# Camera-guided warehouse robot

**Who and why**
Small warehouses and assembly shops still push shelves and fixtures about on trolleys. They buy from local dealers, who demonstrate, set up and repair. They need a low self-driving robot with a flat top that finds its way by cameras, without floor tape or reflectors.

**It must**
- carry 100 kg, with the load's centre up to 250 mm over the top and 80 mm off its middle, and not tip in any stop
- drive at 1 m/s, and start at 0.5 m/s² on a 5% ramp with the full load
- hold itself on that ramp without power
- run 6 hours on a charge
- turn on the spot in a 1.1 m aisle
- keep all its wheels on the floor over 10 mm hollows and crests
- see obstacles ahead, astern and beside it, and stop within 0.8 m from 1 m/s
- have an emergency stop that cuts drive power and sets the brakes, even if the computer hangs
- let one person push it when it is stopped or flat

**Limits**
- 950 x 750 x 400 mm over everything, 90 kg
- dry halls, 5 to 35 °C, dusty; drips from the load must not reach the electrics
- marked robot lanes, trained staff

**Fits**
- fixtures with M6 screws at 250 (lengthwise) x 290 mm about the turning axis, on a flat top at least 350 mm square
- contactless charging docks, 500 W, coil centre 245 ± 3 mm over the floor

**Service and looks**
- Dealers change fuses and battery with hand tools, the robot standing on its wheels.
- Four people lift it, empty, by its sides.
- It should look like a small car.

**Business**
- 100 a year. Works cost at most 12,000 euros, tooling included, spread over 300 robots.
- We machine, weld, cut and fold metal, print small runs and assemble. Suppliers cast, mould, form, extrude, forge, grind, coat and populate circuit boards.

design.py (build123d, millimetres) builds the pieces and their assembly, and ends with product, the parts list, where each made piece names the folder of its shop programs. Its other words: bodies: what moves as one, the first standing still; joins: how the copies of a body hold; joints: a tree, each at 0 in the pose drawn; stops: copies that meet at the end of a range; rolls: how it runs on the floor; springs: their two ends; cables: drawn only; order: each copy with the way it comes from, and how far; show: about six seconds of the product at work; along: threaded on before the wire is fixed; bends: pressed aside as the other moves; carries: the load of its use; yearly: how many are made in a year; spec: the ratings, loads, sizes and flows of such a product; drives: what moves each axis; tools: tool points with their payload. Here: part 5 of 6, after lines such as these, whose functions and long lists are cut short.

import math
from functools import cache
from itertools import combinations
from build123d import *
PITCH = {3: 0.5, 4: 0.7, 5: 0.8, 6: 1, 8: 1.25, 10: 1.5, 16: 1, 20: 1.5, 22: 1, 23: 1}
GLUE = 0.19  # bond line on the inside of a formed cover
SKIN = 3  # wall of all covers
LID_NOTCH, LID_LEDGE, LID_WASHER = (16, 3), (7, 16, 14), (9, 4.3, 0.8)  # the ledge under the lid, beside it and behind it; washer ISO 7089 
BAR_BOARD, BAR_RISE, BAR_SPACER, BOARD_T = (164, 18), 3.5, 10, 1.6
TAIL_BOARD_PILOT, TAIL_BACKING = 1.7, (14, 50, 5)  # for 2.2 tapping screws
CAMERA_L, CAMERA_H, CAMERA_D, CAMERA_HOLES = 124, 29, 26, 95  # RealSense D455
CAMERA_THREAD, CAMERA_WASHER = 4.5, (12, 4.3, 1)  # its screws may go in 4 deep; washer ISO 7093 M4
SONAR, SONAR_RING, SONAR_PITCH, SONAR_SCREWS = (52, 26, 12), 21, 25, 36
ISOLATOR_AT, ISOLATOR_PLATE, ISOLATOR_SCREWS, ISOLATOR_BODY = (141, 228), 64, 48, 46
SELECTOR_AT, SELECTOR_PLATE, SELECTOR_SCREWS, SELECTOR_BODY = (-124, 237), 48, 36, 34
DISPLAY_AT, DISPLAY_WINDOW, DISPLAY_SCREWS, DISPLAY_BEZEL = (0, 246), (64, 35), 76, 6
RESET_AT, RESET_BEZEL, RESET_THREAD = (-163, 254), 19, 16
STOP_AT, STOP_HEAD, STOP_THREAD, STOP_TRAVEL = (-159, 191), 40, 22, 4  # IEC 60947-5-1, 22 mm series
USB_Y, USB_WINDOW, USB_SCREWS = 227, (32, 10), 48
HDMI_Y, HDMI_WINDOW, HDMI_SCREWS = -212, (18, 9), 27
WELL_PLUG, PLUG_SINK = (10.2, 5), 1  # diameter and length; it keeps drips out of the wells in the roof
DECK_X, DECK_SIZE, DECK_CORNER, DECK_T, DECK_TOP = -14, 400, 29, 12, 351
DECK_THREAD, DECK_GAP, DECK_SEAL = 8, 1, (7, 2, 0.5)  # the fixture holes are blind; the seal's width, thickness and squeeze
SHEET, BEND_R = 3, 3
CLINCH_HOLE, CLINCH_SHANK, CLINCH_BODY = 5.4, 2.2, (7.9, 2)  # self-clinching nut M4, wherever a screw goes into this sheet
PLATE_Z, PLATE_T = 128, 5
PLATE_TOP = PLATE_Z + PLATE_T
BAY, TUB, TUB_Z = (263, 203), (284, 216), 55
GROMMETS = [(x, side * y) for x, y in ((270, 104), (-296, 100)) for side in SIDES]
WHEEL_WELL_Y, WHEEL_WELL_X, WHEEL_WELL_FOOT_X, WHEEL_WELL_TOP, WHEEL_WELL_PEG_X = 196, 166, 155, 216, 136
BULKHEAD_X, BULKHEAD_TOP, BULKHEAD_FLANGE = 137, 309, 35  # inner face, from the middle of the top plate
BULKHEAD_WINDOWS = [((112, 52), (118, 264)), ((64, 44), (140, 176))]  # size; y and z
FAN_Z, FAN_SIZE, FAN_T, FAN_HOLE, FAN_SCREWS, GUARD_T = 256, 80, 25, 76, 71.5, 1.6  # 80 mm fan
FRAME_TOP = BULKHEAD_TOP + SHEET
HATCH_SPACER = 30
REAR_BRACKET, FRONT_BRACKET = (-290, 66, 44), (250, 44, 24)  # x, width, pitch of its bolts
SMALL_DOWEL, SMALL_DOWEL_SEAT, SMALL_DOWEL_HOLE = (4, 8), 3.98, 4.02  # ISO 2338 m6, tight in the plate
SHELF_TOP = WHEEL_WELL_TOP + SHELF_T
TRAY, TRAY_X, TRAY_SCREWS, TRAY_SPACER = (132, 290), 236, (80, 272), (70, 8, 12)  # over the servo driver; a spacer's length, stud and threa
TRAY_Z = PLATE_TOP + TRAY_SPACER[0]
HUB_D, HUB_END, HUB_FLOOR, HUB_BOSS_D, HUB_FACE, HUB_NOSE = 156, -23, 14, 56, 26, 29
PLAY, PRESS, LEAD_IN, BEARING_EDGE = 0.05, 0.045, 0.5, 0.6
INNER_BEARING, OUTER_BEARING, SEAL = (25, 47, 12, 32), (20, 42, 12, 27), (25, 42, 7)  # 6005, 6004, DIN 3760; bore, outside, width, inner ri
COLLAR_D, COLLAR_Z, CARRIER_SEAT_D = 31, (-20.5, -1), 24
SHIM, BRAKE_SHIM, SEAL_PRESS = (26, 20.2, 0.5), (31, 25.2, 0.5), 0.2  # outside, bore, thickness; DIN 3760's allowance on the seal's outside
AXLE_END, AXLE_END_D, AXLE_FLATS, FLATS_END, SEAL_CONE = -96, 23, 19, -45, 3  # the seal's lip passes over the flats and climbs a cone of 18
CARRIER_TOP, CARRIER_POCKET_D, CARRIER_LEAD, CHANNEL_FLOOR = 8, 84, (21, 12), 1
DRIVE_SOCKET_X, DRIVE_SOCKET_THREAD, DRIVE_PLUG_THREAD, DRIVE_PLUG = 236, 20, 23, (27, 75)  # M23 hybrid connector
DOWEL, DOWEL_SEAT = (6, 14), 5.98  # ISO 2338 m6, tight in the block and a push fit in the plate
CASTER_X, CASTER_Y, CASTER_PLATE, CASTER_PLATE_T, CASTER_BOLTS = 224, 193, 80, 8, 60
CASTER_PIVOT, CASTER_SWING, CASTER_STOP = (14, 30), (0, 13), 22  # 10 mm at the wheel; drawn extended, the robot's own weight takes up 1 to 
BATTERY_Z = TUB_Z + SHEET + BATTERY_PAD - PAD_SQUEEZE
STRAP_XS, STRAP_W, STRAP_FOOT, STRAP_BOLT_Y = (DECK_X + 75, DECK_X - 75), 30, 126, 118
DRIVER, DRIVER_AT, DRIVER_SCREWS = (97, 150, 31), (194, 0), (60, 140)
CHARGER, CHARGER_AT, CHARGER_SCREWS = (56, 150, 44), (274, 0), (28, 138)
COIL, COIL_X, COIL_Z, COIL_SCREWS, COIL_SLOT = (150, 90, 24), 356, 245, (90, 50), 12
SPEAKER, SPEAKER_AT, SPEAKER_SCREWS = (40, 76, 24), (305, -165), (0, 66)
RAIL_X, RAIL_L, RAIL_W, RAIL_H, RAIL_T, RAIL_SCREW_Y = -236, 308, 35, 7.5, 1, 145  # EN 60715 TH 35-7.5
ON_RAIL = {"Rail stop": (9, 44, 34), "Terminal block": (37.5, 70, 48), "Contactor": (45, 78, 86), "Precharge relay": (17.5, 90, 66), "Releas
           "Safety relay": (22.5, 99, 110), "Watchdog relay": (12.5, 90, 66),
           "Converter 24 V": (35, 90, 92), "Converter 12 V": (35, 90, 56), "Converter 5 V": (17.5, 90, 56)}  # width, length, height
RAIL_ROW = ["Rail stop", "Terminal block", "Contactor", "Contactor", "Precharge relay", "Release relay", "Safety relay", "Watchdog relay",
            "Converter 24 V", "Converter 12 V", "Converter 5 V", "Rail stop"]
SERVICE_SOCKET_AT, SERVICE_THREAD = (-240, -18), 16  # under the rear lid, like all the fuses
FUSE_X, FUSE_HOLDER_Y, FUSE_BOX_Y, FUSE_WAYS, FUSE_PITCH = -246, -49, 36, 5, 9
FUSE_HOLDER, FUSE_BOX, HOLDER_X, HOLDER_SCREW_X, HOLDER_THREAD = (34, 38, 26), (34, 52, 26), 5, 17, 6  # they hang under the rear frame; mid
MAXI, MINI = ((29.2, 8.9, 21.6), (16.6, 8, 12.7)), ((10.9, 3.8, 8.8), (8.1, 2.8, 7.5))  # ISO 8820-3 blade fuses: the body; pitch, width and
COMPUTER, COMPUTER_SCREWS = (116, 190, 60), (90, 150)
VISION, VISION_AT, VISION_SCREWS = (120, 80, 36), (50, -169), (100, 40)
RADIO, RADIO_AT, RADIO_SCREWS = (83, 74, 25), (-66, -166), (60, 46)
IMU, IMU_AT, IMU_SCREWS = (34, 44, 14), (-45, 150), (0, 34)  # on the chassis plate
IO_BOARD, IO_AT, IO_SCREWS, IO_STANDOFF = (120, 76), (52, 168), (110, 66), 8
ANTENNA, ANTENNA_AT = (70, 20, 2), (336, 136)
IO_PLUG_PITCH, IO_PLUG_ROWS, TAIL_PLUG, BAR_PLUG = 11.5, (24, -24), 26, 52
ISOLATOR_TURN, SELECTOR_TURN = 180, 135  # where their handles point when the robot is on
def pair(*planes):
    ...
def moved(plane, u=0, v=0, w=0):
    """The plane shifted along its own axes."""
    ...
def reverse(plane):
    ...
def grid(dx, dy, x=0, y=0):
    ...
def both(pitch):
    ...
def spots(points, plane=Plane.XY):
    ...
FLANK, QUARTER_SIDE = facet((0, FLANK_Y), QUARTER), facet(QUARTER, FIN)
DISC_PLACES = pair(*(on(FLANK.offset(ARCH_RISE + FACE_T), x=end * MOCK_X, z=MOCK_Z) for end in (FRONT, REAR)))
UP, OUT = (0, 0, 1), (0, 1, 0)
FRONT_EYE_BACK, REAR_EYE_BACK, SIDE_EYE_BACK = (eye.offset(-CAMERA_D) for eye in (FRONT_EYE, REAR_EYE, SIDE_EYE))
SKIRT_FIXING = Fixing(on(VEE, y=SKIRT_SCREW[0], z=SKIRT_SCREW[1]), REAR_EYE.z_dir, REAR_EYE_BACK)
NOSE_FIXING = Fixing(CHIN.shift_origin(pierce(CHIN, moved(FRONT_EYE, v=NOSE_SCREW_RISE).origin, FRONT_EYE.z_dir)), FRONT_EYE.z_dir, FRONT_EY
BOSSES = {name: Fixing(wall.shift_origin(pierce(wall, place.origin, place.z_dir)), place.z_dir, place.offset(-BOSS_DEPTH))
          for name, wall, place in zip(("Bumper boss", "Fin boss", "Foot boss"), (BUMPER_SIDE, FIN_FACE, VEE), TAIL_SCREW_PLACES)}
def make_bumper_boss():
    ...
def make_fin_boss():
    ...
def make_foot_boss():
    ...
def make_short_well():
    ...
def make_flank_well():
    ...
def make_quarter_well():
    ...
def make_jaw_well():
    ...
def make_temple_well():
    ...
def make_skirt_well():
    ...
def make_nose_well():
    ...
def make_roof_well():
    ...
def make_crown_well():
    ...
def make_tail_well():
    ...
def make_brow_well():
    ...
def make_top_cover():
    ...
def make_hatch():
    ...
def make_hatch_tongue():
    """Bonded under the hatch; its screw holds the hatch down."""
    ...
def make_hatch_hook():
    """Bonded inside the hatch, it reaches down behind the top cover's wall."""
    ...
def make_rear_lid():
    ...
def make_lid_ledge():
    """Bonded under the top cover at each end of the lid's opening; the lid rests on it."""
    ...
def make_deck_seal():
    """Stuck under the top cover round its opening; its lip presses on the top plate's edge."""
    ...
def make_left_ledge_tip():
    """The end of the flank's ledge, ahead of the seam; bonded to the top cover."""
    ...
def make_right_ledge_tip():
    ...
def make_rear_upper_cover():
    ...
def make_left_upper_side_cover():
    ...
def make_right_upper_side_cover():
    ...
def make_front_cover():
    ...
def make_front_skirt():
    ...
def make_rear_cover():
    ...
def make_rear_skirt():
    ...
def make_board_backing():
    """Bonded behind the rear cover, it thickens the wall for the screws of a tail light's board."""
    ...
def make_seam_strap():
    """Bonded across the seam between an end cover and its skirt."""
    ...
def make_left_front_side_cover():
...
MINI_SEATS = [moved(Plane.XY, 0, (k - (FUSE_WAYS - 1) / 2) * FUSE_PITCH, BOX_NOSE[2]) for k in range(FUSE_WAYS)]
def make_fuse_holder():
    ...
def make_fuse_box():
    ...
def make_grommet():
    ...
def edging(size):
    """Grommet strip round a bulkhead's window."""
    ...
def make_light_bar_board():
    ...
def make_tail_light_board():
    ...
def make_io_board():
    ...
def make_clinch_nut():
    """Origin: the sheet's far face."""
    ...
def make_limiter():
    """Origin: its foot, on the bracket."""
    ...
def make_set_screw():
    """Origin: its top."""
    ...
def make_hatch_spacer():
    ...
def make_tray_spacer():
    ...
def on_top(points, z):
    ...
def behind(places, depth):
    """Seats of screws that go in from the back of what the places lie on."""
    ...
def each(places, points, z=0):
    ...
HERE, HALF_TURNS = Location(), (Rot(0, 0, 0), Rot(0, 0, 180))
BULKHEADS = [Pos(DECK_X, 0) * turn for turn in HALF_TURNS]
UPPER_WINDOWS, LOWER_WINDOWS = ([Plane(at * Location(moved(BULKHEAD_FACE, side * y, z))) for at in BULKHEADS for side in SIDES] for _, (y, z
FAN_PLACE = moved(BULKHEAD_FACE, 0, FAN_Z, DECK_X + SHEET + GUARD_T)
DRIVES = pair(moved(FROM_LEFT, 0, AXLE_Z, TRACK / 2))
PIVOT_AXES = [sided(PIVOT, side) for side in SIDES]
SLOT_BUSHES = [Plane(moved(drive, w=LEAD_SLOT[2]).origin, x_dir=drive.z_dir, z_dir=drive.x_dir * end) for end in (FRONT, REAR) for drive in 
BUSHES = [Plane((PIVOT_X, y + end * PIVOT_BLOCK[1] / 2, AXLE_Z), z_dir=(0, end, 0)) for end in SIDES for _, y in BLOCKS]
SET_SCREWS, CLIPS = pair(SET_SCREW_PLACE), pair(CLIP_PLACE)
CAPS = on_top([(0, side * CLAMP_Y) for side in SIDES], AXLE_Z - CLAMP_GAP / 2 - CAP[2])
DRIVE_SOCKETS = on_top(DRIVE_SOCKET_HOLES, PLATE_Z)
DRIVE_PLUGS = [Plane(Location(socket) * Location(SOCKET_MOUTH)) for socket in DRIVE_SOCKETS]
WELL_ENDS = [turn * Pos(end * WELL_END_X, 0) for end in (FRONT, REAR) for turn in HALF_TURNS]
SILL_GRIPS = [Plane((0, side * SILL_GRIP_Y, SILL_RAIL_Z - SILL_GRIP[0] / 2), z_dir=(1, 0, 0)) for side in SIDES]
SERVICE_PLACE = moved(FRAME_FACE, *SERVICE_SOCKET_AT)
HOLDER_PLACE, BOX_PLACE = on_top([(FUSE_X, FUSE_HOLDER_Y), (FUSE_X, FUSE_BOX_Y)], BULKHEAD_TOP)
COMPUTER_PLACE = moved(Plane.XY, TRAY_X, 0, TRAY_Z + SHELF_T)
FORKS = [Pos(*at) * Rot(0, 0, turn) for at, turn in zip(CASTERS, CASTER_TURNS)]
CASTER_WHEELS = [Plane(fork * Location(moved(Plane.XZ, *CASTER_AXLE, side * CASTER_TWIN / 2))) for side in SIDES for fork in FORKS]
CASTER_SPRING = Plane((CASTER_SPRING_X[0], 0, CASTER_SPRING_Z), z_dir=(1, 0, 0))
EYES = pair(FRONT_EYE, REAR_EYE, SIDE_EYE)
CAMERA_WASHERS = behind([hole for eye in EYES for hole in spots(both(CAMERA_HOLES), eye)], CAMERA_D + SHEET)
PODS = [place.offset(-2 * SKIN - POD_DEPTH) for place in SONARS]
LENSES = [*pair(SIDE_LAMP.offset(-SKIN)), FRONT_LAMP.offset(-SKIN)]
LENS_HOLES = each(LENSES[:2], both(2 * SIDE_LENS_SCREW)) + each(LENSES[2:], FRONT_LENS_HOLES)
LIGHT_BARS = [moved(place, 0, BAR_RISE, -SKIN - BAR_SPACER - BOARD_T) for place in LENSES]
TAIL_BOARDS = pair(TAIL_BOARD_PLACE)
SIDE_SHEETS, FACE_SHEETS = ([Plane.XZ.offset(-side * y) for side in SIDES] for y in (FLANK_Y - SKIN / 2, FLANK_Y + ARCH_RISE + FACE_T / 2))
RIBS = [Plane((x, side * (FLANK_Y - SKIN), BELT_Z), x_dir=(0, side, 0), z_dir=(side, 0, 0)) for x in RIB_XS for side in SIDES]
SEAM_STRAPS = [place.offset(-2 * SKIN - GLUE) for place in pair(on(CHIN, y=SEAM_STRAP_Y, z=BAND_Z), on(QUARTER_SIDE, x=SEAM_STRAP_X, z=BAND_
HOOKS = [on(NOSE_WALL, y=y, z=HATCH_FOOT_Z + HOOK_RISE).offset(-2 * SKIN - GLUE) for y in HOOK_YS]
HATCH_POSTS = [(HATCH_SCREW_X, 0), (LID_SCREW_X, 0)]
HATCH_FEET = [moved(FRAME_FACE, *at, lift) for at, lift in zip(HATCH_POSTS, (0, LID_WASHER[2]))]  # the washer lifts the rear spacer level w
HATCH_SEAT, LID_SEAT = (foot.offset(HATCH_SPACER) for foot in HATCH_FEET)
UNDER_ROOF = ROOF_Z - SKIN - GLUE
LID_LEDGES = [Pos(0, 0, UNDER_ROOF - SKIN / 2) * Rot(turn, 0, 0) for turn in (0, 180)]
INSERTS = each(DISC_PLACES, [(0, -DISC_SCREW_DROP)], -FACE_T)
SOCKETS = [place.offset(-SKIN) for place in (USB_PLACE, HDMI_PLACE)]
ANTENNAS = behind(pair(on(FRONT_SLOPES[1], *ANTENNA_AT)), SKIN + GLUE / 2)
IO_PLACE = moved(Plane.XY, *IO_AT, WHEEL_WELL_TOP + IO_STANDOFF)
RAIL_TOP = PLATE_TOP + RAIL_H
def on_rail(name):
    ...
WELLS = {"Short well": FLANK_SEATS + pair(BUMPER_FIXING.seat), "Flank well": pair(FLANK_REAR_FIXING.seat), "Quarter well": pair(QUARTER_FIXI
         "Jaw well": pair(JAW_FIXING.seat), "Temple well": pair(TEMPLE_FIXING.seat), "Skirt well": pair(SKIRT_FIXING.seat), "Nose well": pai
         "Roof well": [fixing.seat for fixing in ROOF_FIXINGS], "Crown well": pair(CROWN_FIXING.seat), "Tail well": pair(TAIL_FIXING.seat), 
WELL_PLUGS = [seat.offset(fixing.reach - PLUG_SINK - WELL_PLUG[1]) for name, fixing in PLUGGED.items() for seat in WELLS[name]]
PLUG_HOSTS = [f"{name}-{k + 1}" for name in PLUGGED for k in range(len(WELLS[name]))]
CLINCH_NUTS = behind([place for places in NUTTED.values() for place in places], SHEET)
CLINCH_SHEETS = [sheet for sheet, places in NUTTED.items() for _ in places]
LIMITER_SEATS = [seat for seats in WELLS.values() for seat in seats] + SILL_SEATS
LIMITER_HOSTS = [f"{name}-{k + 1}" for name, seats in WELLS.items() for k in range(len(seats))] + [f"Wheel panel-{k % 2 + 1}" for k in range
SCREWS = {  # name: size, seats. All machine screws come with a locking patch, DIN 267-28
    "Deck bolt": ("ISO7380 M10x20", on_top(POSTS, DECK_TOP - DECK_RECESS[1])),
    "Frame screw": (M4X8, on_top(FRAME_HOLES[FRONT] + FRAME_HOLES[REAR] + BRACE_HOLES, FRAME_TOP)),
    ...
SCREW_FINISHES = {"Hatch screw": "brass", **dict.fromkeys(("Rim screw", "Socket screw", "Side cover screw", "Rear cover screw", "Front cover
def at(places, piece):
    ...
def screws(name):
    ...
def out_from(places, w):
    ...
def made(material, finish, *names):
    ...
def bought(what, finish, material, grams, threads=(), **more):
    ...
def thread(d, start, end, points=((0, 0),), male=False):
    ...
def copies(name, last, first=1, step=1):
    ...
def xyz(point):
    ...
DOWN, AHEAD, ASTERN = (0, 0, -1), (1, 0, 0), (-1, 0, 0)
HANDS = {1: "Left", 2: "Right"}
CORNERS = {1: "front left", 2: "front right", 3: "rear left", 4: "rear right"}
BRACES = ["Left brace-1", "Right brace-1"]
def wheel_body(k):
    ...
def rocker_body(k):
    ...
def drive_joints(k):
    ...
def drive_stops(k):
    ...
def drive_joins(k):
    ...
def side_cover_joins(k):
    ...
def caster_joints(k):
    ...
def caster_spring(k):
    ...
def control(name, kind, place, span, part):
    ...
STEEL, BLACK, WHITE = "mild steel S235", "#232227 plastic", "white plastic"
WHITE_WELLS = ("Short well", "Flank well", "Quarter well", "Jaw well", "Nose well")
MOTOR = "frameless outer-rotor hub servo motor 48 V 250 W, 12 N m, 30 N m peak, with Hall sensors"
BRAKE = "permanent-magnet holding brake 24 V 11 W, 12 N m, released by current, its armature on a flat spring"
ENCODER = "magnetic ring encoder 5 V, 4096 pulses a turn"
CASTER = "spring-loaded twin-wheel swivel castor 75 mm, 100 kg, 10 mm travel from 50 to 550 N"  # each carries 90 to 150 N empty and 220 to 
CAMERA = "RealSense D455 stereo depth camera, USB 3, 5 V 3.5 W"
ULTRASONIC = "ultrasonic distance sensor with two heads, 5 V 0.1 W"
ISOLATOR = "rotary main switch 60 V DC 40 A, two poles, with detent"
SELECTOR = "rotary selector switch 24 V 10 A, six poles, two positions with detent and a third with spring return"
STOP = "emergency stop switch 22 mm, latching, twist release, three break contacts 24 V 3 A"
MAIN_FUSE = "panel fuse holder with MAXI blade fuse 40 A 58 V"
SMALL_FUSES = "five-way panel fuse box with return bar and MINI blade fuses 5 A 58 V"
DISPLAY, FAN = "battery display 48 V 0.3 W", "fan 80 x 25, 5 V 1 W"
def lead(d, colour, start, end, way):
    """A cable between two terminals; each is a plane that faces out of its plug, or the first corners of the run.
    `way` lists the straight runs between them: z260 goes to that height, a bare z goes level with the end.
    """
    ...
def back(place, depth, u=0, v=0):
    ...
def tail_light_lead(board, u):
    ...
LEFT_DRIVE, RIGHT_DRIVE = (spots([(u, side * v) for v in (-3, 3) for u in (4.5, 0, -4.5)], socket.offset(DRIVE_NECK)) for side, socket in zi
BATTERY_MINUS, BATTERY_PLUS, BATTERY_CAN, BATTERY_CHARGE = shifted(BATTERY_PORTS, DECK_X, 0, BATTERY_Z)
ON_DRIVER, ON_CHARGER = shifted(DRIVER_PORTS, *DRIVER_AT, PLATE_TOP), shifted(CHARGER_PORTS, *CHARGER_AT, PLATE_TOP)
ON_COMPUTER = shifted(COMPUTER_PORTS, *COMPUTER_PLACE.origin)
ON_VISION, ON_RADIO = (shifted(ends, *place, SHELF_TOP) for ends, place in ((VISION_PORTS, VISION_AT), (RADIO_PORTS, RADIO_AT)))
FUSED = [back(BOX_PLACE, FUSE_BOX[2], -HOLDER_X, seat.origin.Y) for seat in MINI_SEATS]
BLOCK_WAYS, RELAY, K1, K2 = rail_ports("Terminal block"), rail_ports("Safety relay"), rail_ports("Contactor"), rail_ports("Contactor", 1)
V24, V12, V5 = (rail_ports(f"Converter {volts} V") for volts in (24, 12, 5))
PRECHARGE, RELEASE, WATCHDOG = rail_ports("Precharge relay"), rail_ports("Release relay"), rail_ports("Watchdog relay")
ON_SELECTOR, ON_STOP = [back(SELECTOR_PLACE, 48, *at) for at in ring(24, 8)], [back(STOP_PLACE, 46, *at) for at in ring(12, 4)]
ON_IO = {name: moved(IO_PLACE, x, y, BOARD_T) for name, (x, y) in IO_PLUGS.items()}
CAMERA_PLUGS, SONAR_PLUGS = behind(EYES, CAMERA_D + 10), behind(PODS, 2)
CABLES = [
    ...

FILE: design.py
    # from the drives' sockets: three phases, Hall sensors, encoder
    lead(WIRE, "yellow", LEFT_DRIVE[0], ON_DRIVER[0], "z176 x z"),
    lead(WIRE, "green", LEFT_DRIVE[1], ON_DRIVER[1], "z172 x z"),
    lead(WIRE, "blue", LEFT_DRIVE[2], ON_DRIVER[2], "z x"),
    lead(SIGNAL, "white", LEFT_DRIVE[3], ON_DRIVER[4], "z164 x z"),
    lead(SIGNAL, "grey", LEFT_DRIVE[4], ON_DRIVER[5], "z160 x z"),
    lead(WIRE, "yellow", RIGHT_DRIVE[0], ON_DRIVER[8], "z176 x z"),
    lead(WIRE, "green", RIGHT_DRIVE[1], ON_DRIVER[9], "z172 x z"),
    lead(WIRE, "blue", RIGHT_DRIVE[2], ON_DRIVER[10], "z x"),
    lead(SIGNAL, "white", RIGHT_DRIVE[3], ON_DRIVER[12], "z164 x z"),
    lead(SIGNAL, "grey", RIGHT_DRIVE[4], ON_DRIVER[13], "z160 x z"),
    # brakes: through both contactors to the driver, and from its outputs through the selector
    lead(3, "black", V24[1], K1[1], "z240 x-172 y x"),
    lead(3, "black", K1[11], K2[6], "x-316 y-88 x-292 y x"),
    lead(3, "black", K2[1], ON_DRIVER[7], "x-160 y100 z184 y128 x188 z x"),
    lead(3, "black", ON_DRIVER[14], ON_SELECTOR[6], "y-116 z168 x224 y-160 x-328 y z"),
    lead(SIGNAL, "black", ON_SELECTOR[5], LEFT_DRIVE[5], "x-332 z192 x-204 y-136 x132 z176 y104 x z156 y"),
    lead(SIGNAL, "black", ON_SELECTOR[7], RIGHT_DRIVE[5], "x-344 z172 y-160 x188 y-104 x z156 y"),
    # brake release for pushing: through the stop button, the selector while it is held, and the release relay
    lead(3, "black", V24[5], ON_STOP[2], "x-324 y x z"),
    lead(3, "black", ON_STOP[1], ON_SELECTOR[1], "x z y"),
    lead(3, "black", ON_SELECTOR[3], RELEASE[3], "x-328 z212 y x"),
    lead(3, "black", RELEASE[2], ON_SELECTOR[4], "z212 x-308 z y"),
    # converters and what they feed, two cores each
    lead(4, "black", FUSED[2], V24[4], "z256 x-304 y4 x y"),
    lead(4, "black", FUSED[3], V12[4], "z256 x-220 y x z224"),
    lead(4, "black", FUSED[4], V5[2], "x-304 y x"),
    lead(3, "black", FUSED[1], back(DISPLAY_PLACE, SHEET + 20), "z268 y z"),
    lead(3, "black", V24[0], RELAY[1], "z x-168 y x"),
    lead(3, "black", V24[3], ON_DRIVER[6], "x-164 y128 z188 x z"),
    lead(4, "black", V12[3], ON_COMPUTER[0], "z268 y152 x z"),
    lead(4, "black", V12[2], ON_VISION[0], "z268 y-132 x y z"),
    lead(3, "black", V12[0], ON_RADIO[0], "z192 x-160 y-124 x-124 z y-244 x"),
    lead(3, "black", V5[1], ON_IO["Supply"], "z192 x-144 y116 z y x"),
    # stop circuit
    lead(4, "yellow", ON_STOP[3], RELAY[5], "x-312 z252 y x"),
    lead(3, "yellow", back(RESET_PLACE, 32), RELAY[4], "x-316 y z276 x z"),
    lead(3, "yellow", ON_SELECTOR[0], ON_STOP[0], "x-348 z y"),
    lead(3, "yellow", RELAY[0], PRECHARGE[1], "x-168 y x z220"),
    lead(3, "yellow", PRECHARGE[3], K2[11], "z224 y-44 x-300 y x"),
    lead(3, "yellow", RELAY[3], K1[10], "z248 x-304 z224 y x"),
    lead(3, "yellow", RELAY[2], WATCHDOG[1], "z248 y72 z224 y x z"),
    lead(3, "yellow", WATCHDOG[0], ON_IO["Relay"], "z220 x-168 y z244 x"),
    # obstacle stop, to the driver's quick-stop input
    lead(3, "yellow", ON_IO["Run"], ON_DRIVER[16], "z244 y148 x136 y108 z176 x z"),
    # cameras, service sockets and network
    lead(4, "black", CAMERA_PLUGS[0], ON_VISION[2], "x264 y104 z196 y-148 x164 z268 x y z"),
    lead(4, "black", CAMERA_PLUGS[1], ON_VISION[3], "x276 y-108 z148 x132 y-168 z268 x y z"),
    lead(4, "black", CAMERA_PLUGS[2], ON_COMPUTER[4], "y64 x-300 y100 z200 x-160 y132 z272 x168 z x"),
    lead(4, "black", CAMERA_PLUGS[3], ON_COMPUTER[12], "y-64 x-292 y-104 z160 y-156 x132 z x"),
    lead(4, "black", CAMERA_PLUGS[4], ON_COMPUTER[1], "y212 x-144 y148 x z"),
    lead(4, "black", CAMERA_PLUGS[5], ON_COMPUTER[8], "y-212 x-144 y-144 x z"),
    lead(4, "black", back(SOCKETS[0], 28), ON_COMPUTER[5], "z276 y172 x-160 y140 x192 z x"),
    lead(5, "black", back(SOCKETS[1], 28), ON_COMPUTER[9], "y-140 z284 x z"),
    lead(4, "blue", ON_COMPUTER[15], ON_VISION[1], "y-132 z268 x y z"),
    lead(4, "blue", ON_COMPUTER[11], ON_RADIO[1], "z276 y-168 x-16 z y x"),
    lead(2, "black", ANTENNAS[0].offset(ANTENNA[2]), ON_RADIO[2], "x244 y-144 z280 x-40 y z x"),
    lead(2, "black", ANTENNAS[1].offset(ANTENNA[2]), ON_RADIO[3], "z280 x y z"),
    lead(3, "black", Plane((SPEAKER_AT[0] + SPEAKER[0] / 2, SPEAKER_AT[1], PLATE_TOP + 18), z_dir=AHEAD), ON_COMPUTER[14], "z x"),
    # IO board
    lead(3, "black", ON_COMPUTER[3], ON_IO["USB"], "y z264 x y168 z240 y"),
    lead(3, "violet", BATTERY_CAN, ON_IO["CAN 1"], "z y148 x y"),
    lead(3, "violet", ON_DRIVER[3], ON_IO["CAN 2"], "y100 z180 x136 z248 y148 x y"),
    lead(3, "grey", Plane((IMU_AT[0] + IMU[0] / 2, IMU_AT[1], PLATE_TOP + IMU[2] / 2), z_dir=AHEAD), ON_IO["IMU"], "x32 y120 z252 y x"),
    lead(3, "grey", ON_SELECTOR[2], ON_IO["Selector"], "x-320 y-12 z272 x-192 y148 x z248 y"),
    lead(3, "grey", SONAR_PLUGS[0], ON_IO["Sonar 1"], "z280 x y"),
    lead(3, "grey", SONAR_PLUGS[1], ON_IO["Sonar 2"], "y-80 z268 x188 y108 z244 x y"),
    lead(3, "grey", SONAR_PLUGS[2], ON_IO["Sonar 3"], "x y"),
    lead(3, "grey", SONAR_PLUGS[3], ON_IO["Sonar 4"], "y-164 x-304 y-4 x-168 y x"),
    lead(3, "grey", SONAR_PLUGS[4], ON_IO["Sonar 5"], "x-204 z264 y148 x z y"),
    lead(4, "grey", back(LIGHT_BARS[0], 0, BAR_PLUG), ON_IO["Light 1"], "y z256 x"),
    lead(4, "grey", back(LIGHT_BARS[1], 0, BAR_PLUG), ON_IO["Light 2"], "y-252 z260 y-160 x132 y-116 z208 y112 z260 y x"),

    lead(4, "grey", back(LIGHT_BARS[2], 0, BAR_PLUG), ON_IO["Light 3"], "y100 z252 x140 y148 x y"),
    lead(1.5, "red", tail_light_lead(TAIL_BOARDS[0], 0.8), moved(ON_IO["Tail 1"], -1), "y196 z256 y208 x0 z244 x y"),
    lead(1.5, "black", tail_light_lead(TAIL_BOARDS[0], -0.8), moved(ON_IO["Tail 1"], 1), "z252 x y z"),
    lead(1.5, "red", tail_light_lead(TAIL_BOARDS[1], 0.8), moved(ON_IO["Tail 2"], -1), "z224 y-176 x-160 y128 z244 x y"),
    lead(1.5, "black", tail_light_lead(TAIL_BOARDS[1], -0.8), moved(ON_IO["Tail 2"], 1), "y-176 z228 x-160 y116 z248 y128 x y z"),
    lead(2, "red", Plane(moved(FAN_PLACE, FAN_SIZE / 2, 0, FAN_T / 2).origin, z_dir=OUT), ON_IO["Fan"], "y x z"),
]


if __name__ == "__main__":
    assembly = Compound(children=[
        # chassis
        Pos(0, 0, PLATE_Z) * make_chassis_plate(),  # Chassis plate-1
        Pos(DECK_X, 0, TUB_Z) * make_battery_tub(),  # Battery tub-1
        *[turn * make_wheel_well() for turn in HALF_TURNS],  # Wheel well
        *at(WELL_ENDS, make_well_end()),  # Well end
        *[place * make_bulkhead() for place in BULKHEADS],  # Bulkhead
        HERE * make_left_brace(),  # Left brace-1
        HERE * make_right_brace(),  # Right brace-1
        *at(on_top(POSTS, BULKHEAD_TOP), make_deck_post()),  # Deck post
        Pos(0, 0, DECK_TOP) * make_top_plate(),  # Top plate-1
        Pos(0, 0, BULKHEAD_TOP) * make_front_frame(),  # Front frame-1
        Pos(0, 0, BULKHEAD_TOP) * make_rear_frame(),  # Rear frame-1
        *[Pos(FRONT_BRACKET[0], 0) * turn * make_front_side_bracket() for turn in HALF_TURNS],  # Front side bracket
        *[Pos(REAR_BRACKET[0], 0) * turn * make_rear_side_bracket() for turn in HALF_TURNS],  # Rear side bracket
        *at(HALF_TURNS, make_sill_rail()),  # Sill rail
        *at(SILL_GRIPS, make_sill_grip()),  # Sill grip
        *at(map(level, pair(bracket_face(NOSE_FIXING))), make_nose_bracket()),  # Nose bracket
        *at(map(level, pair(bracket_face(SKIRT_FIXING))), make_skirt_bracket()),  # Skirt bracket
        *at(on_top(CAMERA_DOWEL_HOLES, PLATE_TOP - SMALL_DOWEL[1]), tube(SMALL_DOWEL[0], 0, 0, SMALL_DOWEL[1], 0.4)),  # Camera dowel
        *at(map(level, pair(FRONT_EYE_BACK)), make_front_camera_bracket()),  # Front camera bracket
        *at(map(level, pair(REAR_EYE_BACK)), make_rear_camera_bracket()),  # Rear camera bracket
        *at(map(level, pair(SIDE_EYE_BACK)), make_side_camera_bracket()),  # Side camera bracket
        HERE * make_switch_panel(),  # Switch panel-1
        HERE * make_coil_bracket(),  # Coil bracket-1
        *[Pos(x, 0) * make_battery_strap() for x in STRAP_XS],  # Battery strap
        Pos(DECK_X, 0, TUB_Z + SHEET) * make_battery_pad(),  # Battery pad-1
        *[Pos(0, 0, WHEEL_WELL_TOP) * turn * make_shelf() for turn in HALF_TURNS],  # Shelf
        *at(on_top(TRAY_HOLES, PLATE_TOP), make_tray_spacer()),  # Tray spacer
        Pos(TRAY_X, 0, TRAY_Z) * make_computer_tray(),  # Computer tray-1
        *at(CLINCH_NUTS, make_clinch_nut()),  # Clinch nut
        *at(on_top(GROMMETS, PLATE_Z), make_grommet()),  # Grommet
        *at(UPPER_WINDOWS, edging(BULKHEAD_WINDOWS[0][0])),  # Upper edging
        *at(LOWER_WINDOWS, edging(BULKHEAD_WINDOWS[1][0])),  # Lower edging
        # rockers
        *at(on_top(BLOCKS, PLATE_Z), make_pivot_block()),  # Pivot block
        *at(on_top(DOWEL_HOLES, PLATE_TOP - DOWEL[1]), tube(DOWEL[0], 0, 0, DOWEL[1], 0.6)),  # Dowel
        *at(BUSHES, make_pivot_bush()),  # Pivot bush
        *at(PIVOT_AXES, make_pivot_pin()),  # Pivot pin
        *at(SET_SCREWS, make_set_screw()),  # Pin screw
        HERE * make_left_rocker(),  # Left rocker-1
        HERE * make_right_rocker(),  # Right rocker-1
        *at(CAPS, make_axle_cap()),  # Axle cap
        # hub drives
        *at(DRIVE_SOCKETS, make_drive_socket()),  # Drive socket
        *at(out_from(DRIVE_SOCKETS, PLATE_T), back_nut(DRIVE_SOCKET_THREAD, *DRIVE_NUT)),  # Drive socket nut
        *at(DRIVE_PLUGS, make_drive_plug()),  # Drive plug
        *at(CLIPS, make_cable_clip()),  # Cable clip
        *at(DRIVES, make_axle()),  # Axle
        *at(out_from(DRIVES, AXLE_END + LEAD_IN), make_axle_plug()),  # Axle plug
        *at(SLOT_BUSHES, make_slot_bush()),  # Slot bush
        *at([Location(drive) * Location(KEY_PLACE) for drive in DRIVES], make_key()),  # Key
        *at(DRIVES, make_stator_carrier()),  # Stator carrier
        *at(each(DRIVES, [(-CARRIER_LEAD[0], 0)]), make_lead_bush()),  # Lead bush
        *at(out_from(DRIVES, CARRIER_TOP), make_lead_guard()),  # Lead guard
        *at(DRIVES, make_stator()),  # Stator
        *at(DRIVES, make_brake()),  # Brake
        *at(DRIVES, make_read_head()),  # Read head
        *at(out_from(DRIVES, INNER_BEARING_Z), inner_ring(INNER_BEARING)),  # Inboard bearing inner ring
        *at(out_from(DRIVES, INNER_BEARING_Z), outer_ring(INNER_BEARING)),  # Inboard bearing outer ring
        *at(out_from(DRIVES, AXLE_SHOULDER), tube(*SHIM[:2], 0, SHIM[2])),  # Shim
        *at(out_from(DRIVES, COVER_FACE), tube(*BRAKE_SHIM[:2], 0, BRAKE_SHIM[2])),  # Brake shim
        *at(out_from(DRIVES, HUB_FLOOR), inner_ring(OUTER_BEARING)),  # Outboard bearing inner ring
        *at(out_from(DRIVES, HUB_FLOOR), outer_ring(OUTER_BEARING)),  # Outboard bearing outer ring
        *at(out_from(DRIVES, SEAL_Z), make_lip_seal()),  # Lip seal
        *at(DRIVES, make_hub_cover()),  # Hub cover
        *at(DRIVES, make_brake_disc()),  # Brake disc
        *at(DRIVES, make_brake_spring()),  # Brake spring
        *at(DRIVES, make_hub()),  # Hub
        *at(DRIVES, make_rotor()),  # Rotor
        *at(DRIVES, make_code_ring()),  # Code ring
        *at(DRIVES, make_rim()),  # Rim
        *at(DRIVES, make_tyre()),  # Tyre
        # casters
        *at(on_top(CASTERS, 0), make_caster_plate()),  # Caster plate
        *at(FORKS, make_caster_fork()),  # Caster fork
        *at(FORKS, make_caster_arm()),  # Caster arm
        *at([fork * Location(CASTER_SPRING) for fork in FORKS], make_caster_spring()),  # Caster spring
        *at(CASTER_WHEELS, make_caster_wheel()),  # Caster wheel
        # power and control
        Pos(DECK_X, 0, BATTERY_Z) * make_battery(),  # Battery-1
        Pos(*DRIVER_AT, PLATE_TOP) * make_servo_driver(),  # Servo driver-1
        Pos(*CHARGER_AT, PLATE_TOP) * make_charger(),  # Charger-1
        Location(COIL_PLACE) * make_charging_coil(),  # Charging coil-1
        Pos(*SPEAKER_AT, PLATE_TOP) * make_speaker(),  # Speaker-1
        Location(FAN_PLACE) * make_fan(),  # Fan-1
        Location(FAN_PLACE) * make_fan_rotor(),  # Fan rotor-1
        *at([FAN_PLACE.offset(w) for w in (-GUARD_T, FAN_T)], make_fan_guard()),  # Fan guard
        Pos(RAIL_X, 0, RAIL_TOP) * make_din_rail(),  # DIN rail-1
        *at(on_rail("Rail stop"), rail_unit("Rail stop")),  # Rail stop
        *at(on_rail("Terminal block"), rail_unit("Terminal block")),  # Terminal block
        *at(on_rail("Contactor"), rail_unit("Contactor")),  # Contactor
        *at(on_rail("Precharge relay"), rail_unit("Precharge relay")),  # Precharge relay
        *at(on_rail("Release relay"), rail_unit("Release relay")),  # Release relay
        *at(on_rail("Safety relay"), rail_unit("Safety relay")),  # Safety relay
        *at(on_rail("Watchdog relay"), rail_unit("Watchdog relay")),  # Watchdog relay
        *at(on_rail("Converter 24 V"), rail_unit("Converter 24 V")),  # Converter 24 V
        *at(on_rail("Converter 12 V"), rail_unit("Converter 12 V")),  # Converter 12 V
        *at(on_rail("Converter 5 V"), rail_unit("Converter 5 V")),  # Converter 5 V
        Location(HOLDER_PLACE) * make_fuse_holder(),  # Fuse holder-1
        Location(HOLDER_PLACE) * Location(MAXI_SEAT) * blade_fuse(MAXI),  # Main fuse-1
        Location(BOX_PLACE) * make_fuse_box(),  # Fuse box-1
        *at([Location(BOX_PLACE) * Location(seat) for seat in MINI_SEATS], blade_fuse(MINI)),  # Small fuse
        Location(COMPUTER_PLACE) * make_computer(),  # Computer-1
        Pos(*VISION_AT, SHELF_TOP) * make_vision_unit(),  # Vision unit-1
        Pos(*RADIO_AT, SHELF_TOP) * make_radio(),  # Radio-1
        Pos(*IMU_AT, PLATE_TOP) * make_imu(),  # Inertial sensor-1
        Location(IO_PLACE) * make_io_board(),  # IO board-1
        *at(on_top(IO_HOLES, WHEEL_WELL_TOP), tube(4.2, 3, 0, IO_STANDOFF)),  # Standoff
        *at(ANTENNAS, make_antenna()),  # Antenna
        # sensors, controls and lights
        *at(EYES, make_camera()),  # Depth camera
        *at(out_from(EYES, -4), make_camera_glass()),  # Camera glass
        *at(CAMERA_WASHERS, tube(*CAMERA_WASHER[:2], 0, CAMERA_WASHER[2])),  # Camera washer
        *at(PODS, make_sonar_pod()),  # Sonar pod
        *at(out_from(PODS, SKIN), make_sonar()),  # Sonar
        *at([head for pod in PODS for head in spots(SONAR_HEADS, pod.offset(SKIN + SONAR[2] - 3))], make_sonar_ring()),  # Sonar ring
        Location(ISOLATOR_PLACE) * make_isolator(),  # Isolator-1
        Location(ISOLATOR_PLACE) * Rot(0, 0, ISOLATOR_TURN) * make_isolator_handle(),  # Isolator handle-1
        Location(SELECTOR_PLACE) * make_selector(),  # Selector-1
        Location(SELECTOR_PLACE) * Rot(0, 0, SELECTOR_TURN) * make_selector_handle(),  # Selector handle-1
        Location(STOP_PLACE) * make_stop_button(),  # Stop button-1
        Location(STOP_PLACE) * make_stop_head(),  # Stop button head-1
        Location(reverse(STOP_PLACE.offset(-SHEET))) * back_nut(STOP_THREAD, 27, 6),  # Stop button nut-1
        Location(RESET_PLACE) * make_reset_button(),  # Reset button-1
        Location(reverse(RESET_PLACE.offset(-SHEET))) * back_nut(RESET_THREAD, 19, 3),  # Reset button nut-1
        Location(DISPLAY_PLACE.offset(-SHEET)) * make_display(),  # Battery display-1
        Location(DISPLAY_PLACE.offset(-SHEET)) * make_display_glass(),  # Display glass-1
        Location(SOCKETS[0]) * make_usb_socket(),  # USB socket-1
        Location(SOCKETS[1]) * make_hdmi_socket(),  # HDMI socket-1
        Location(SERVICE_PLACE) * make_service_socket(),  # Service socket-1
        Location(reverse(SERVICE_PLACE.offset(-SHEET))) * back_nut(SERVICE_THREAD, 19, 3),  # Service socket nut-1
        *at(LENSES[:2], make_side_lens()),  # Side lens
        Location(LENSES[2]) * make_front_lens(),  # Front lens-1
        Location(LENSES[2].offset(-SKIN)) * make_lamp_frame(),  # Lamp frame-1
        *at(behind(LENS_HOLES, SKIN), back_nut(3, 5.5, BAR_SPACER)),  # Light bar spacer
        *at(LIGHT_BARS, make_light_bar_board()),  # Light bar board
        HERE * make_left_tail_lens(),  # Left tail lens-1
        HERE * make_right_tail_lens(),  # Right tail lens-1
        *at(pair(BOSSES["Bumper boss"].seat), make_bumper_boss()),  # Bumper boss
        *at(pair(BOSSES["Fin boss"].seat), make_fin_boss()),  # Fin boss
        *at(pair(BOSSES["Foot boss"].seat), make_foot_boss()),  # Foot boss
        *at(out_from(TAIL_BOARDS, -SKIN - GLUE - TAIL_BACKING[2]), make_board_backing()),  # Board backing
        *at(TAIL_BOARDS, make_tail_light_board()),  # Tail light board
        # covers
        HERE * make_top_cover(),  # Top cover-1
        HERE * make_hatch(),  # Hatch-1
        Pos(0, 0, HATCH_SEAT.origin.Z) * make_hatch_tongue(),  # Hatch tongue-1
        *at(HOOKS, make_hatch_hook()),  # Hatch hook
        Pos(0, 0, LID_SEAT.origin.Z) * make_rear_lid(),  # Rear lid-1
        *at(LID_LEDGES, make_lid_ledge()),  # Lid ledge
        Pos(*HATCH_POSTS[1], FRAME_TOP) * tube(*LID_WASHER[:2], 0, LID_WASHER[2]),  # Lid washer-1
        *at(HATCH_FEET, make_hatch_spacer()),  # Hatch spacer
        Pos(0, 0, UNDER_ROOF - DECK_SEAL[1]) * make_deck_seal(),  # Deck seal-1
        HERE * make_left_ledge_tip(),  # Left ledge tip-1
        HERE * make_right_ledge_tip(),  # Right ledge tip-1
        HERE * make_rear_upper_cover(),  # Rear upper cover-1
        HERE * make_left_upper_side_cover(),  # Left upper side cover-1
        HERE * make_right_upper_side_cover(),  # Right upper side cover-1
        HERE * make_front_cover(),  # Front cover-1
        HERE * make_front_skirt(),  # Front skirt-1
        HERE * make_rear_cover(),  # Rear cover-1
        HERE * make_rear_skirt(),  # Rear skirt-1
        *at(SEAM_STRAPS, make_seam_strap()),  # Seam strap
        Location(SIDE_SHEETS[0]) * make_left_front_side_cover(),  # Left front side cover-1
        Location(SIDE_SHEETS[1]) * make_right_front_side_cover(),  # Right front side cover-1
        HERE * make_left_rear_side_cover(),  # Left rear side cover-1
        HERE * make_right_rear_side_cover(),  # Right rear side cover-1
        *at(pair(FLANK.offset(-2 * SKIN)), make_wheel_panel()),  # Wheel panel
        *at(RIBS, make_ledge_rib()),  # Ledge rib
        HERE * make_left_front_arch(),  # Left front arch-1
        HERE * make_right_front_arch(),  # Right front arch-1
        HERE * make_left_nose_arch(),  # Left nose arch-1
        HERE * make_right_nose_arch(),  # Right nose arch-1
        HERE * make_left_rear_arch(),  # Left rear arch-1
        HERE * make_right_rear_arch(),  # Right rear arch-1
        HERE * make_left_tail_arch(),  # Left tail arch-1
        HERE * make_right_tail_arch(),  # Right tail arch-1
        *at(FACE_SHEETS, make_front_arch_face()),  # Front arch face
        *at(FACE_SHEETS, make_nose_arch_face()),  # Nose arch face
        *at(FACE_SHEETS, make_rear_arch_face()),  # Rear arch face
        *at(FACE_SHEETS, make_tail_arch_face()),  # Tail arch face
        *at(INSERTS, tube(5, 4, -6, 0)),  # Insert
        *at(DISC_PLACES, make_trim_disc()),  # Trim disc
        *at(WELLS["Short well"], make_short_well()),  # Short well
        *at(WELLS["Flank well"], make_flank_well()),  # Flank well
        *at(WELLS["Quarter well"], make_quarter_well()),  # Quarter well
        *at(WELLS["Jaw well"], make_jaw_well()),  # Jaw well
        *at(WELLS["Temple well"], make_temple_well()),  # Temple well
        *at(WELLS["Skirt well"], make_skirt_well()),  # Skirt well
        *at(WELLS["Nose well"], make_nose_well()),  # Nose well
        *at(WELLS["Roof well"], make_roof_well()),  # Roof well
        *at(WELLS["Crown well"], make_crown_well()),  # Crown well
        *at(WELLS["Tail well"], make_tail_well()),  # Tail well
        *at(WELLS["Brow well"], make_brow_well()),  # Brow well
        *at(LIMITER_SEATS, make_limiter()),  # Limiter
        *at(WELL_PLUGS, tube(WELL_PLUG[0], 0, 0, WELL_PLUG[1], LEAD_IN)),  # Well plug
        # screws
        *screws("Deck bolt"),  # Deck bolt
        *screws("Frame screw"),  # Frame screw
        *screws("Side bracket screw"),  # Side bracket screw
        *screws("Sill rail screw"),  # Sill rail screw
        *screws("Cover bracket screw"),  # Cover bracket screw
        *screws("Low bracket screw"),  # Low bracket screw
        *screws("High bracket screw"),  # High bracket screw
        *screws("Camera screw"),  # Camera screw
        *screws("Caster bolt"),  # Caster bolt
        *screws("Front caster bolt"),  # Front caster bolt
        *screws("Block bolt"),  # Block bolt
        *screws("Cap bolt"),  # Cap bolt
        *screws("Rim screw"),  # Rim screw
        *screws("Hub screw"),  # Hub screw
        *screws("Brake disc screw"),  # Brake disc screw
        *screws("Brake screw"),  # Brake screw
        *screws("Read head screw"),  # Read head screw
        *screws("Guard screw"),  # Guard screw
        *screws("Clip screw"),  # Clip screw
        *screws("Tub screw"),  # Tub screw
        *screws("Strap screw"),  # Strap screw
        *screws("Panel bolt"),  # Panel bolt
        *screws("Coil bracket screw"),  # Coil bracket screw
        *screws("Coil screw"),  # Coil screw
        *screws("Flange screw"),  # Flange screw
        *screws("Rail screw"),  # Rail screw
        *screws("Fan screw"),  # Fan screw
        *screws("Switch screw"),  # Switch screw
        *screws("Display screw"),  # Display screw
        *screws("Shelf screw"),  # Shelf screw
        *screws("Unit screw"),  # Unit screw
        *screws("Tray screw"),  # Tray screw
        *screws("Computer screw"),  # Computer screw
        *screws("Sensor screw"),  # Sensor screw
        *screws("Holder screw"),  # Holder screw
        *screws("Board screw"),  # Board screw
        *screws("Lens screw"),  # Lens screw
        *screws("Light bar screw"),  # Light bar screw
        *screws("Tail lens screw"),  # Tail lens screw
        *screws("Tail board screw"),  # Tail board screw
        *screws("Sonar screw"),  # Sonar screw
        *screws("Socket screw"),  # Socket screw
        *screws("Side cover screw"),  # Side cover screw
        *screws("Sill screw"),  # Sill screw
        *screws("Front cover screw"),  # Front cover screw
        *screws("Rear cover screw"),  # Rear cover screw
        *screws("Rear upper screw"),  # Rear upper screw
        *screws("Top cover screw"),  # Top cover screw
        *screws("Hatch screw"),  # Hatch screw
        *screws("Disc screw"),  # Disc screw
    ])

product = {
    "name": "Camera-guided warehouse robot",
    "yearly": 100,
    "pieces": {
        **made(STEEL, "black paint", "Chassis plate", "Battery tub", "Wheel well", "Well end", "Bulkhead", "Left brace", "Right brace", "Deck post", "Front frame", "Rear frame",
               "Front side bracket", "Rear side bracket", "Sill rail", "Sill grip", "Nose bracket", "Skirt bracket",
               "Front camera bracket", "Rear camera bracket", "Side camera bracket", "Switch panel", "Coil bracket", "Battery strap"),
        **made(STEEL, "blackened steel", "Axle cap"),
        **made("steel C45", "steel", "Axle", "Pivot pin"),
        **made("aluminium 6061-T6", "aluminium", "Stator carrier", "Rim", "Left rocker", "Right rocker", "Pivot block"),
        **made("aluminium 6061-T6", "#45423f paint", "Top plate"),
        **made("aluminium 6061-T6", "black paint", "Hub", "Hub cover"),
        **made("aluminium 5052-H32", "aluminium", "Shelf", "Computer tray", "Lead guard"),
        **made("foam", "black foam", "Battery pad"),

        **made("ABS", BLACK, "Top cover", "Hatch", "Hatch tongue", "Hatch hook", "Rear lid", "Rear upper cover", "Left upper side cover", "Right upper side cover", "Front skirt", "Rear skirt",
               "Lid ledge", "Seam strap", "Wheel panel", "Ledge rib", "Lamp frame", "Board backing", "Sonar pod", *BOSSES, *(name for name in WELLS if name not in WHITE_WELLS)),
        **made("resin", "#232227 paint", "Trim disc", "Left ledge tip", "Right ledge tip", *(f"{hand} {end} arch" for hand in HANDS.values() for end in ("front", "nose", "rear", "tail"))),
        **made("ABS", WHITE, "Front cover", "Rear cover", "Left front side cover", "Right front side cover", "Left rear side cover", "Right rear side cover",
               "Front arch face", "Nose arch face", "Rear arch face", "Tail arch face", *WHITE_WELLS),
        **made("resin", "#0a86b0 clear plastic", "Side lens", "Front lens"),
        **made("resin", "#c8241c translucent plastic", "Left tail lens", "Right tail lens"),
        **made("FR4", "green", "IO board", "Light bar board", "Tail light board"),
        "Stator": bought(MOTOR, "copper", "steel", 1250),
        "Rotor": bought(MOTOR, "steel", "steel", 500),
        "Brake": bought(BRAKE, "zinc steel", "steel", 370, thread(3, COLLAR_Z[1], COLLAR_Z[1] - 7, BRAKE_HOLES)),
        "Brake disc": bought(BRAKE, "steel", "steel", 105),
        "Brake spring": bought(BRAKE, "blackened steel", "spring steel", 9, flexible=True),
        "Read head": bought(ENCODER, "green plastic", "FR4", 5),
        "Code ring": bought(ENCODER, "dark grey", "steel", 30),
        "Tyre": bought("bond-on polyurethane tyre 200 x 56 x 170, 92 Shore A", "#2c3550 rubber", "polyurethane", 570),
        "Lip seal": bought("shaft seal DIN 3760 A 25x42x7", "black rubber", "rubber NBR", 8),
        "Lead bush": bought("insulating cable bush 12 x 11 x 7", "white plastic", "PA6", 0.2),
        "Slot bush": bought("oval insulating cable bush 14 x 8 x 9.5", "white plastic", "PA6", 0.3),
        "Axle plug": bought("sealing insert 12 x 24 for a 9 mm cable and its six leads", "black rubber", "rubber NBR", 2),
        "Cable clip": bought("screw-on stand-off clip for a 9 mm cable", "black plastic", "PA6", 2),
        "Drive socket": bought("angled panel socket M23, hybrid, 3 x 30 A and 13 signal contacts", "nickel", "zinc", 90,
                               thread(DRIVE_SOCKET_THREAD, 0, DRIVE_NECK, male=True)
                               + [{"male": True, "d": DRIVE_PLUG_THREAD, "pitch": PITCH[DRIVE_PLUG_THREAD], "from": xyz(SOCKET_MOUTH.origin), "to": xyz(SOCKET_MOUTH.offset(DRIVE_NOSE).origin)}]),
        "Drive socket nut": bought("back nut M20x1.5", "nickel", "brass", 8, thread(DRIVE_SOCKET_THREAD, 0, DRIVE_NUT[1])),
        "Drive plug": bought("cable plug M23, hybrid, 3 x 30 A and 13 signal contacts, gland for 7.5 to 12 mm", "nickel", "brass", 110, thread(DRIVE_PLUG_THREAD, 0, DRIVE_NOSE + 1)),
        "Key": bought("parallel key DIN 6885 A 8x7x18", "steel", "steel", 7),
        "Shim": bought("shim ring 20 x 26 x 0.5", "steel", "steel", 0.8),  # picked from 0.2 to 0.8 so that the hub has 0.1 of end play
        "Brake shim": bought("shim ring 25 x 31 x 0.5", "steel", "steel", 1),  # picked from 0.2 to 0.8 so that a feeler finds 0.3 in the brake before the hub goes on
        **{f"{name} bearing {ring} ring": {"bought": f"BEARING {size}"} for name, size in (("Inboard", 6005), ("Outboard", 6004)) for ring in ("inner", "outer")},
        "Dowel": {"bought": "ISO2338 6x14"},
        "Camera dowel": {"bought": "ISO2338 4x8"},
        "Pin screw": {"bought": "ISO4026 M6x16"},
        "Pivot bush": bought("flanged plain bearing ISO 3547, 16 x 18 x 17, steel-backed PTFE", "bronze", "steel", 8),
        "Lid washer": {"bought": "ISO7089 M4"},
        "Deck seal": bought("self-adhesive lip seal strip 7 x 2", "black rubber", "rubber EPDM", 25),
        "Well plug": bought("rubber plug 10 x 5", "black rubber", "rubber EPDM", 0.5),
        "Caster plate": bought(CASTER, "zinc steel", "steel", 480, thread(8, PLATE_Z, CASTER_PLATE_Z, grid(CASTER_BOLTS, CASTER_BOLTS))),
        "Caster fork": bought(CASTER, "zinc steel", "steel", 520),
        "Caster arm": bought(CASTER, "zinc steel", "steel", 240),
        "Caster spring": bought(CASTER, "yellow plastic", "polyurethane", 10),
        "Caster wheel": bought(CASTER, "#b01c20 plastic", "polyurethane", 110),
        "Battery": bought("LiFePO4 battery pack 48 V 30 Ah, 40 A, with protection circuit, thermistor, CAN and a charging port fused at 15 A", "dark grey paint", "aluminium", 10500),
        "Servo driver": bought("two-axis servo driver 48 V, 2 x 15 A, 30 A peak, capped by its maker at 15 N m a wheel, with Hall and encoder inputs, a 24 V logic supply, brake outputs 24 V, an opto-isolated quick-stop input 5 to 24 V 10 mA and CAN", "black paint", "aluminium", 450),
        "Charger": bought("wireless charging receiver unit 48 V 10 A", "aluminium", "aluminium", 600),
        "Charging coil": bought("wireless charging receiver coil 500 W", "black plastic", "copper", 700, thread(4, 0, 8, grid(*COIL_SCREWS))),
        "Speaker": bought("loudspeaker 8 ohm 3 W", "black plastic", "ABS", 45),
        "Fan": bought(FAN, "black plastic", "PBT", 50),
        "Fan rotor": bought(FAN, "black plastic", "PBT", 25),
        "Fan guard": bought("wire finger guard 80 mm", "chrome", "steel", 14),
        "DIN rail": bought("DIN rail TH 35-7.5", "zinc steel", "steel", 110),
        "Rail stop": bought("end clamp for DIN rail", "grey plastic", "PA6", 10),
        "Fuse holder": bought(MAIN_FUSE, "black plastic", "PA6", 45, thread(3, 0, -HOLDER_THREAD, holder_screws(FUSE_HOLDER))),
        "Main fuse": bought(MAIN_FUSE, "#e8901c plastic", "PA6", 6),
        "Fuse box": bought(SMALL_FUSES, "black plastic", "PA6", 60, thread(3, 0, -HOLDER_THREAD, holder_screws(FUSE_BOX))),
        "Small fuse": bought(SMALL_FUSES, "#c8a878 plastic", "PA6", 0.6),
        "Terminal block": bought("two-pole distribution terminal block for DIN rail, 80 A", "grey plastic", "PA6", 90),
        "Contactor": bought("DC contactor 60 V 40 A, coil 24 V 3 W, with an auxiliary and a mirror contact", "light grey plastic", "PA6", 380),
        "Precharge relay": bought("precharge relay 60 V with resistor 22 ohm 25 W, coil 24 V 1 W, and a contact that closes when the load is charged", "dark grey plastic", "PA6", 90),
        "Release relay": bought("on-delay timer relay 24 V 0.5 W, 3 s, contact 5 A", "light grey plastic", "PA6", 60),
        "Safety relay": bought("safety relay 24 V 2 W, two channels, monitored reset and feedback loop", "yellow plastic", "PA6", 190),
        "Watchdog relay": bought("watchdog relay 24 V 0.5 W, opto-isolated pulse input 3 to 30 V 10 mA, two contacts that open 0.1 s after the last pulse", "green plastic", "PA6", 60),
        "Converter 24 V": bought("DC-DC converter 48 V to 24 V 60 W", "blue plastic", "PC", 220),
        "Converter 12 V": bought("DC-DC converter 48 V to 12 V 100 W", "blue plastic", "PC", 220),
        "Converter 5 V": bought("DC-DC converter 48 V to 5 V 15 W", "blue plastic", "PC", 70),
        "Computer": bought("robot controller 12 V 45 W with computer module, in a finned case", "black paint", "aluminium", 1500, thread(4, 0, 8, grid(*COMPUTER_SCREWS))),
        "Vision unit": bought("neural vision processor unit 12 V 8 W, 4 TOPS", "aluminium", "aluminium", 350, thread(4, 0, 8, grid(*VISION_SCREWS))),
        "Radio": bought("Wi-Fi router 12 V 5 W", "dark grey paint", "aluminium", 130, thread(4, 0, 8, grid(*RADIO_SCREWS))),
        "Inertial sensor": bought("inertial sensor 5 V 0.3 W", "orange paint", "aluminium", 35, thread(4, 0, 8, grid(*IMU_SCREWS))),
        "Antenna": bought("self-adhesive Wi-Fi antenna", "black plastic", "ABS", 5),
        "Depth camera": bought(CAMERA, "aluminium", "aluminium", 110, thread(4, -CAMERA_D, CAMERA_THREAD - CAMERA_D, both(CAMERA_HOLES))),
        "Camera glass": bought(CAMERA, "#101014 plastic", "glass", 10),
        "Sonar": bought(ULTRASONIC, "black plastic", "ABS", 18, thread(3, 0, 7, both(SONAR_SCREWS))),
        "Sonar ring": bought(ULTRASONIC, "#8fa0b8 plastic", "silicone", 0.7),
        "Isolator": bought(ISOLATOR, "#8c8c90 plastic", "PA6", 190, thread(3, 0, SWITCH_PLATE_T - 0.5, grid(ISOLATOR_SCREWS, ISOLATOR_SCREWS))),
        "Isolator handle": bought(ISOLATOR, "black plastic", "PA6", 20),
        "Selector": bought(SELECTOR, "#8c8c90 plastic", "PA6", 90, thread(3, 0, SWITCH_PLATE_T - 0.5, grid(SELECTOR_SCREWS, SELECTOR_SCREWS))),
        "Selector handle": bought(SELECTOR, "dark grey plastic", "PA6", 12),
        "Stop button": bought(STOP, "#e8b020 plastic", "PA6", 35, thread(STOP_THREAD, 0, -16, male=True)),
        "Stop button head": bought(STOP, "#d8202a plastic", "PA6", 20),
        "Stop button nut": bought("back nut M22x1", "black plastic", "PA6", 2, thread(STOP_THREAD, 0, 6)),
        "Reset button": bought("push button switch 16 mm, 24 V 2 A", "stainless steel", "stainless steel", 25, thread(RESET_THREAD, 0, -16, male=True)),
        "Reset button nut": bought("back nut M16x1", "nickel", "brass", 3, thread(RESET_THREAD, 0, 3)),
        "Battery display": bought(DISPLAY, "black plastic", "ABS", 40, thread(3, 0, -8, both(DISPLAY_SCREWS))),
        "Display glass": bought(DISPLAY, "#4c9c5c plastic", "glass", 2),
        "USB socket": bought("panel socket with two USB-A ports", "black plastic", "PVC", 15, thread(3, 0, -7, both(USB_SCREWS))),
        "HDMI socket": bought("panel socket HDMI type A", "black plastic", "PVC", 10, thread(3, 0, -7, both(HDMI_SCREWS))),
        "Service socket": bought("panel socket M16, two poles, 60 V 10 A, touch-proof", "black plastic", "PA6", 10, thread(SERVICE_THREAD, 0, -10, male=True)),
        "Service socket nut": bought("back nut M16x1", "nickel", "brass", 3, thread(SERVICE_THREAD, 0, 3)),
        "Grommet": bought("cable grommet 28 x 22 x 5", "black rubber", "rubber", 3),
        "Upper edging": bought("edge protection strip for 3 mm sheet", "black rubber", "rubber", 4),
        "Lower edging": bought("edge protection strip for 3 mm sheet, short", "black rubber", "rubber", 3),
        "Hatch spacer": bought("hexagon spacer M4x30, male and female", "nickel", "brass", 13, thread(4, 0, -6, male=True) + thread(4, HATCH_SPACER, HATCH_SPACER - 10)),
        "Tray spacer": bought("hexagon spacer M5x70, male and female", "zinc steel", "steel", 30,
                              thread(5, 0, -TRAY_SPACER[1], male=True) + thread(5, TRAY_SPACER[0], TRAY_SPACER[0] - TRAY_SPACER[2])),
        "Limiter": bought("headed compression limiter 5.5 x 7.5 x 3, head 9.5 x 1", "zinc steel", "steel", 0.8),
        "Light bar spacer": bought("hexagon spacer M3x10, tapped through", "nickel", "brass", 1.6, thread(3, 0, BAR_SPACER)),
        "Camera washer": bought("large washer ISO 7093 M4, 12 x 4.3 x 1", "zinc steel", "steel", 0.8),
        "Clinch nut": bought("self-clinching nut M4 with long knurled shank, for sheet from 2.3 mm", "steel", "steel", 0.8, thread(4, CLINCH_BODY[1], -CLINCH_SHANK)),
        "Standoff": {"bought": "STANDOFF M3x8"},
        "Insert": bought("bond-in threaded bush M4, 5 x 6", "brass", "brass", 0.4, thread(4, 0, -6)),
        **{name: {"bought": size, **({"finish": SCREW_FINISHES[name]} if name in SCREW_FINISHES else {})} for name, (size, _) in SCREWS.items()},
    },
    "bodies": {
        "frame": ["Chassis plate-1"],
        **{f"{hand.lower()} {name}": body for k, hand in HANDS.items() for name, body in (("rocker", rocker_body(k)), ("wheel", wheel_body(k)), ("armature", [f"Brake disc-{k}"]))},
        **{f"{name} fork": [f"Caster fork-{k}", f"Caster spring-{k}"] for k, name in CORNERS.items()},
        **{f"{name} arm": [f"Caster arm-{k}"] for k, name in CORNERS.items()},
        **{f"{name} roller {n + 1}": [f"Caster wheel-{k + 4 * n}"] for k, name in CORNERS.items() for n in (0, 1)},
        "fan": ["Fan rotor-1"], "isolator": ["Isolator handle-1"], "selector": ["Selector handle-1"], "stop": ["Stop button head-1"],
    },
    "joins": [
        *([name, "Chassis plate-1", "weld"] for name in (*copies("Wheel well", 2), *copies("Well end", 4), *copies("Bulkhead", 2), *BRACES)),
        *([f"Well end-{n}", f"Wheel well-{k}", "weld"] for k in HANDS for n in (k, k + 2)), *([brace, "Bulkhead-2", "weld"] for brace in BRACES),
        *([bulkhead, wheel_well, "weld"] for bulkhead in copies("Bulkhead", 2) for wheel_well in copies("Wheel well", 2)),
        *([f"Deck post-{k}", f"Bulkhead-{(k + 1) // 2}", "weld"] for k in CORNERS),
        *([f"Sill grip-{k}", f"Sill rail-{k}", "weld"] for k in HANDS),
        *drive_joins(1), *drive_joins(2), *side_cover_joins(1), *side_cover_joins(2),
        # nuts and standoffs are self-clinching: the sheet flows into their knurl and groove
        *([f"Clinch nut-{k}", sheet, "press"] for k, sheet in enumerate(CLINCH_SHEETS, 1)), *([name, "Shelf-1", "press"] for name in copies("Standoff", 4)),
        *([name, "DIN rail-1", "snap"] for unit in ON_RAIL for name in copies(unit, RAIL_ROW.count(unit))),
        *([name, "Chassis plate-1", "press"] for name in copies("Camera dowel", len(CAMERA_DOWEL_HOLES))),
        *([name, "Top cover-1", "glue"] for name in (*copies("Roof well", 3), "Deck seal-1")),
        *([f"Well plug-{k}", host, "press"] for k, host in enumerate(PLUG_HOSTS, 1)),
        ["Main fuse-1", "Fuse holder-1", "press"], *([name, "Fuse box-1", "press"] for name in copies("Small fuse", FUSE_WAYS)),  # the blades are a push fit in their contacts
        *([f"Limiter-{k}", host, "glue"] for k, host in enumerate(LIMITER_HOSTS, 1)),
        ["Battery pad-1", "Battery tub-1", "glue"], ["Lamp frame-1", "Front cover-1", "glue"], ["Hatch tongue-1", "Hatch-1", "glue"],
        ["Sonar pod-5", "Rear upper cover-1", "glue"],
    ],
    "joints": [
        *drive_joints(1), *drive_joints(2),
        *(joint for k in CORNERS for joint in caster_joints(k)),
        {"name": "fan", "type": "hinge", "on": "frame", "moves": "fan", "at": xyz(FAN_PLACE.origin), "axis": AHEAD},
        control("isolator", "hinge", ISOLATOR_PLACE, [0, 90], ["Isolator handle-1", "Isolator-1"]),
        control("selector", "hinge", SELECTOR_PLACE, [0, 90], ["Selector handle-1", "Selector-1"]),
        control("stop", "slide", STOP_PLACE, [0, STOP_TRAVEL], ["Stop button head-1", "Stop button-1"]),  # it latches, and a twist lets it go: only its stroke is a joint
    ],
    "stops": [*drive_stops(1), *drive_stops(2),
              *({"joint": f"{name} suspension", "at": end, "between": [f"Caster arm-{k}", f"Caster fork-{k}"]} for k, name in CORNERS.items() for end in CASTER_SWING),
              *({"joint": "stop", "at": end, "between": ["Stop button head-1", "Stop button-1"]} for end in (0, STOP_TRAVEL))],
    "springs": [caster_spring(k) for k in CORNERS],
    "bends": [[f"Brake spring-{k}", f"Brake disc-{k}"] for k in HANDS],
    "drives": [{"joint": f"{hand.lower()} wheel", "by": [f"Stator-{k}", f"Rotor-{k}"], "rated": 12, "peak": 30, "speed": 780, "brake": True} for k, hand in HANDS.items()],
    "tools": [{"on": "Top plate-1", "at": [DECK_X, 0, DECK_TOP], "payload_kg": 100}],
    "rolls": {"along": AHEAD, "wheels": [["left wheel", "Tyre-1"], ["right wheel", "Tyre-2"],
                                         *([f"{name} roller {n + 1}", f"Caster wheel-{k + 4 * n}"] for k, name in CORNERS.items() for n in (0, 1))]},
    "carries": [{"on": ["Top plate-1"], "newtons": 1000}],  # with the load's centre within 80 of the plate's and 250 over it, the rear casters stay down up to 2.4 m/s2; the brakes give 1.5 and the driver's ramps 1
    "spec": {"grams": 75000,
             "volts": 48, "watts": 240, "run_hours": 6, "loads": [{"joint": f"{hand.lower()} wheel", "newton_metres": 30} for hand in HANDS.values()]},
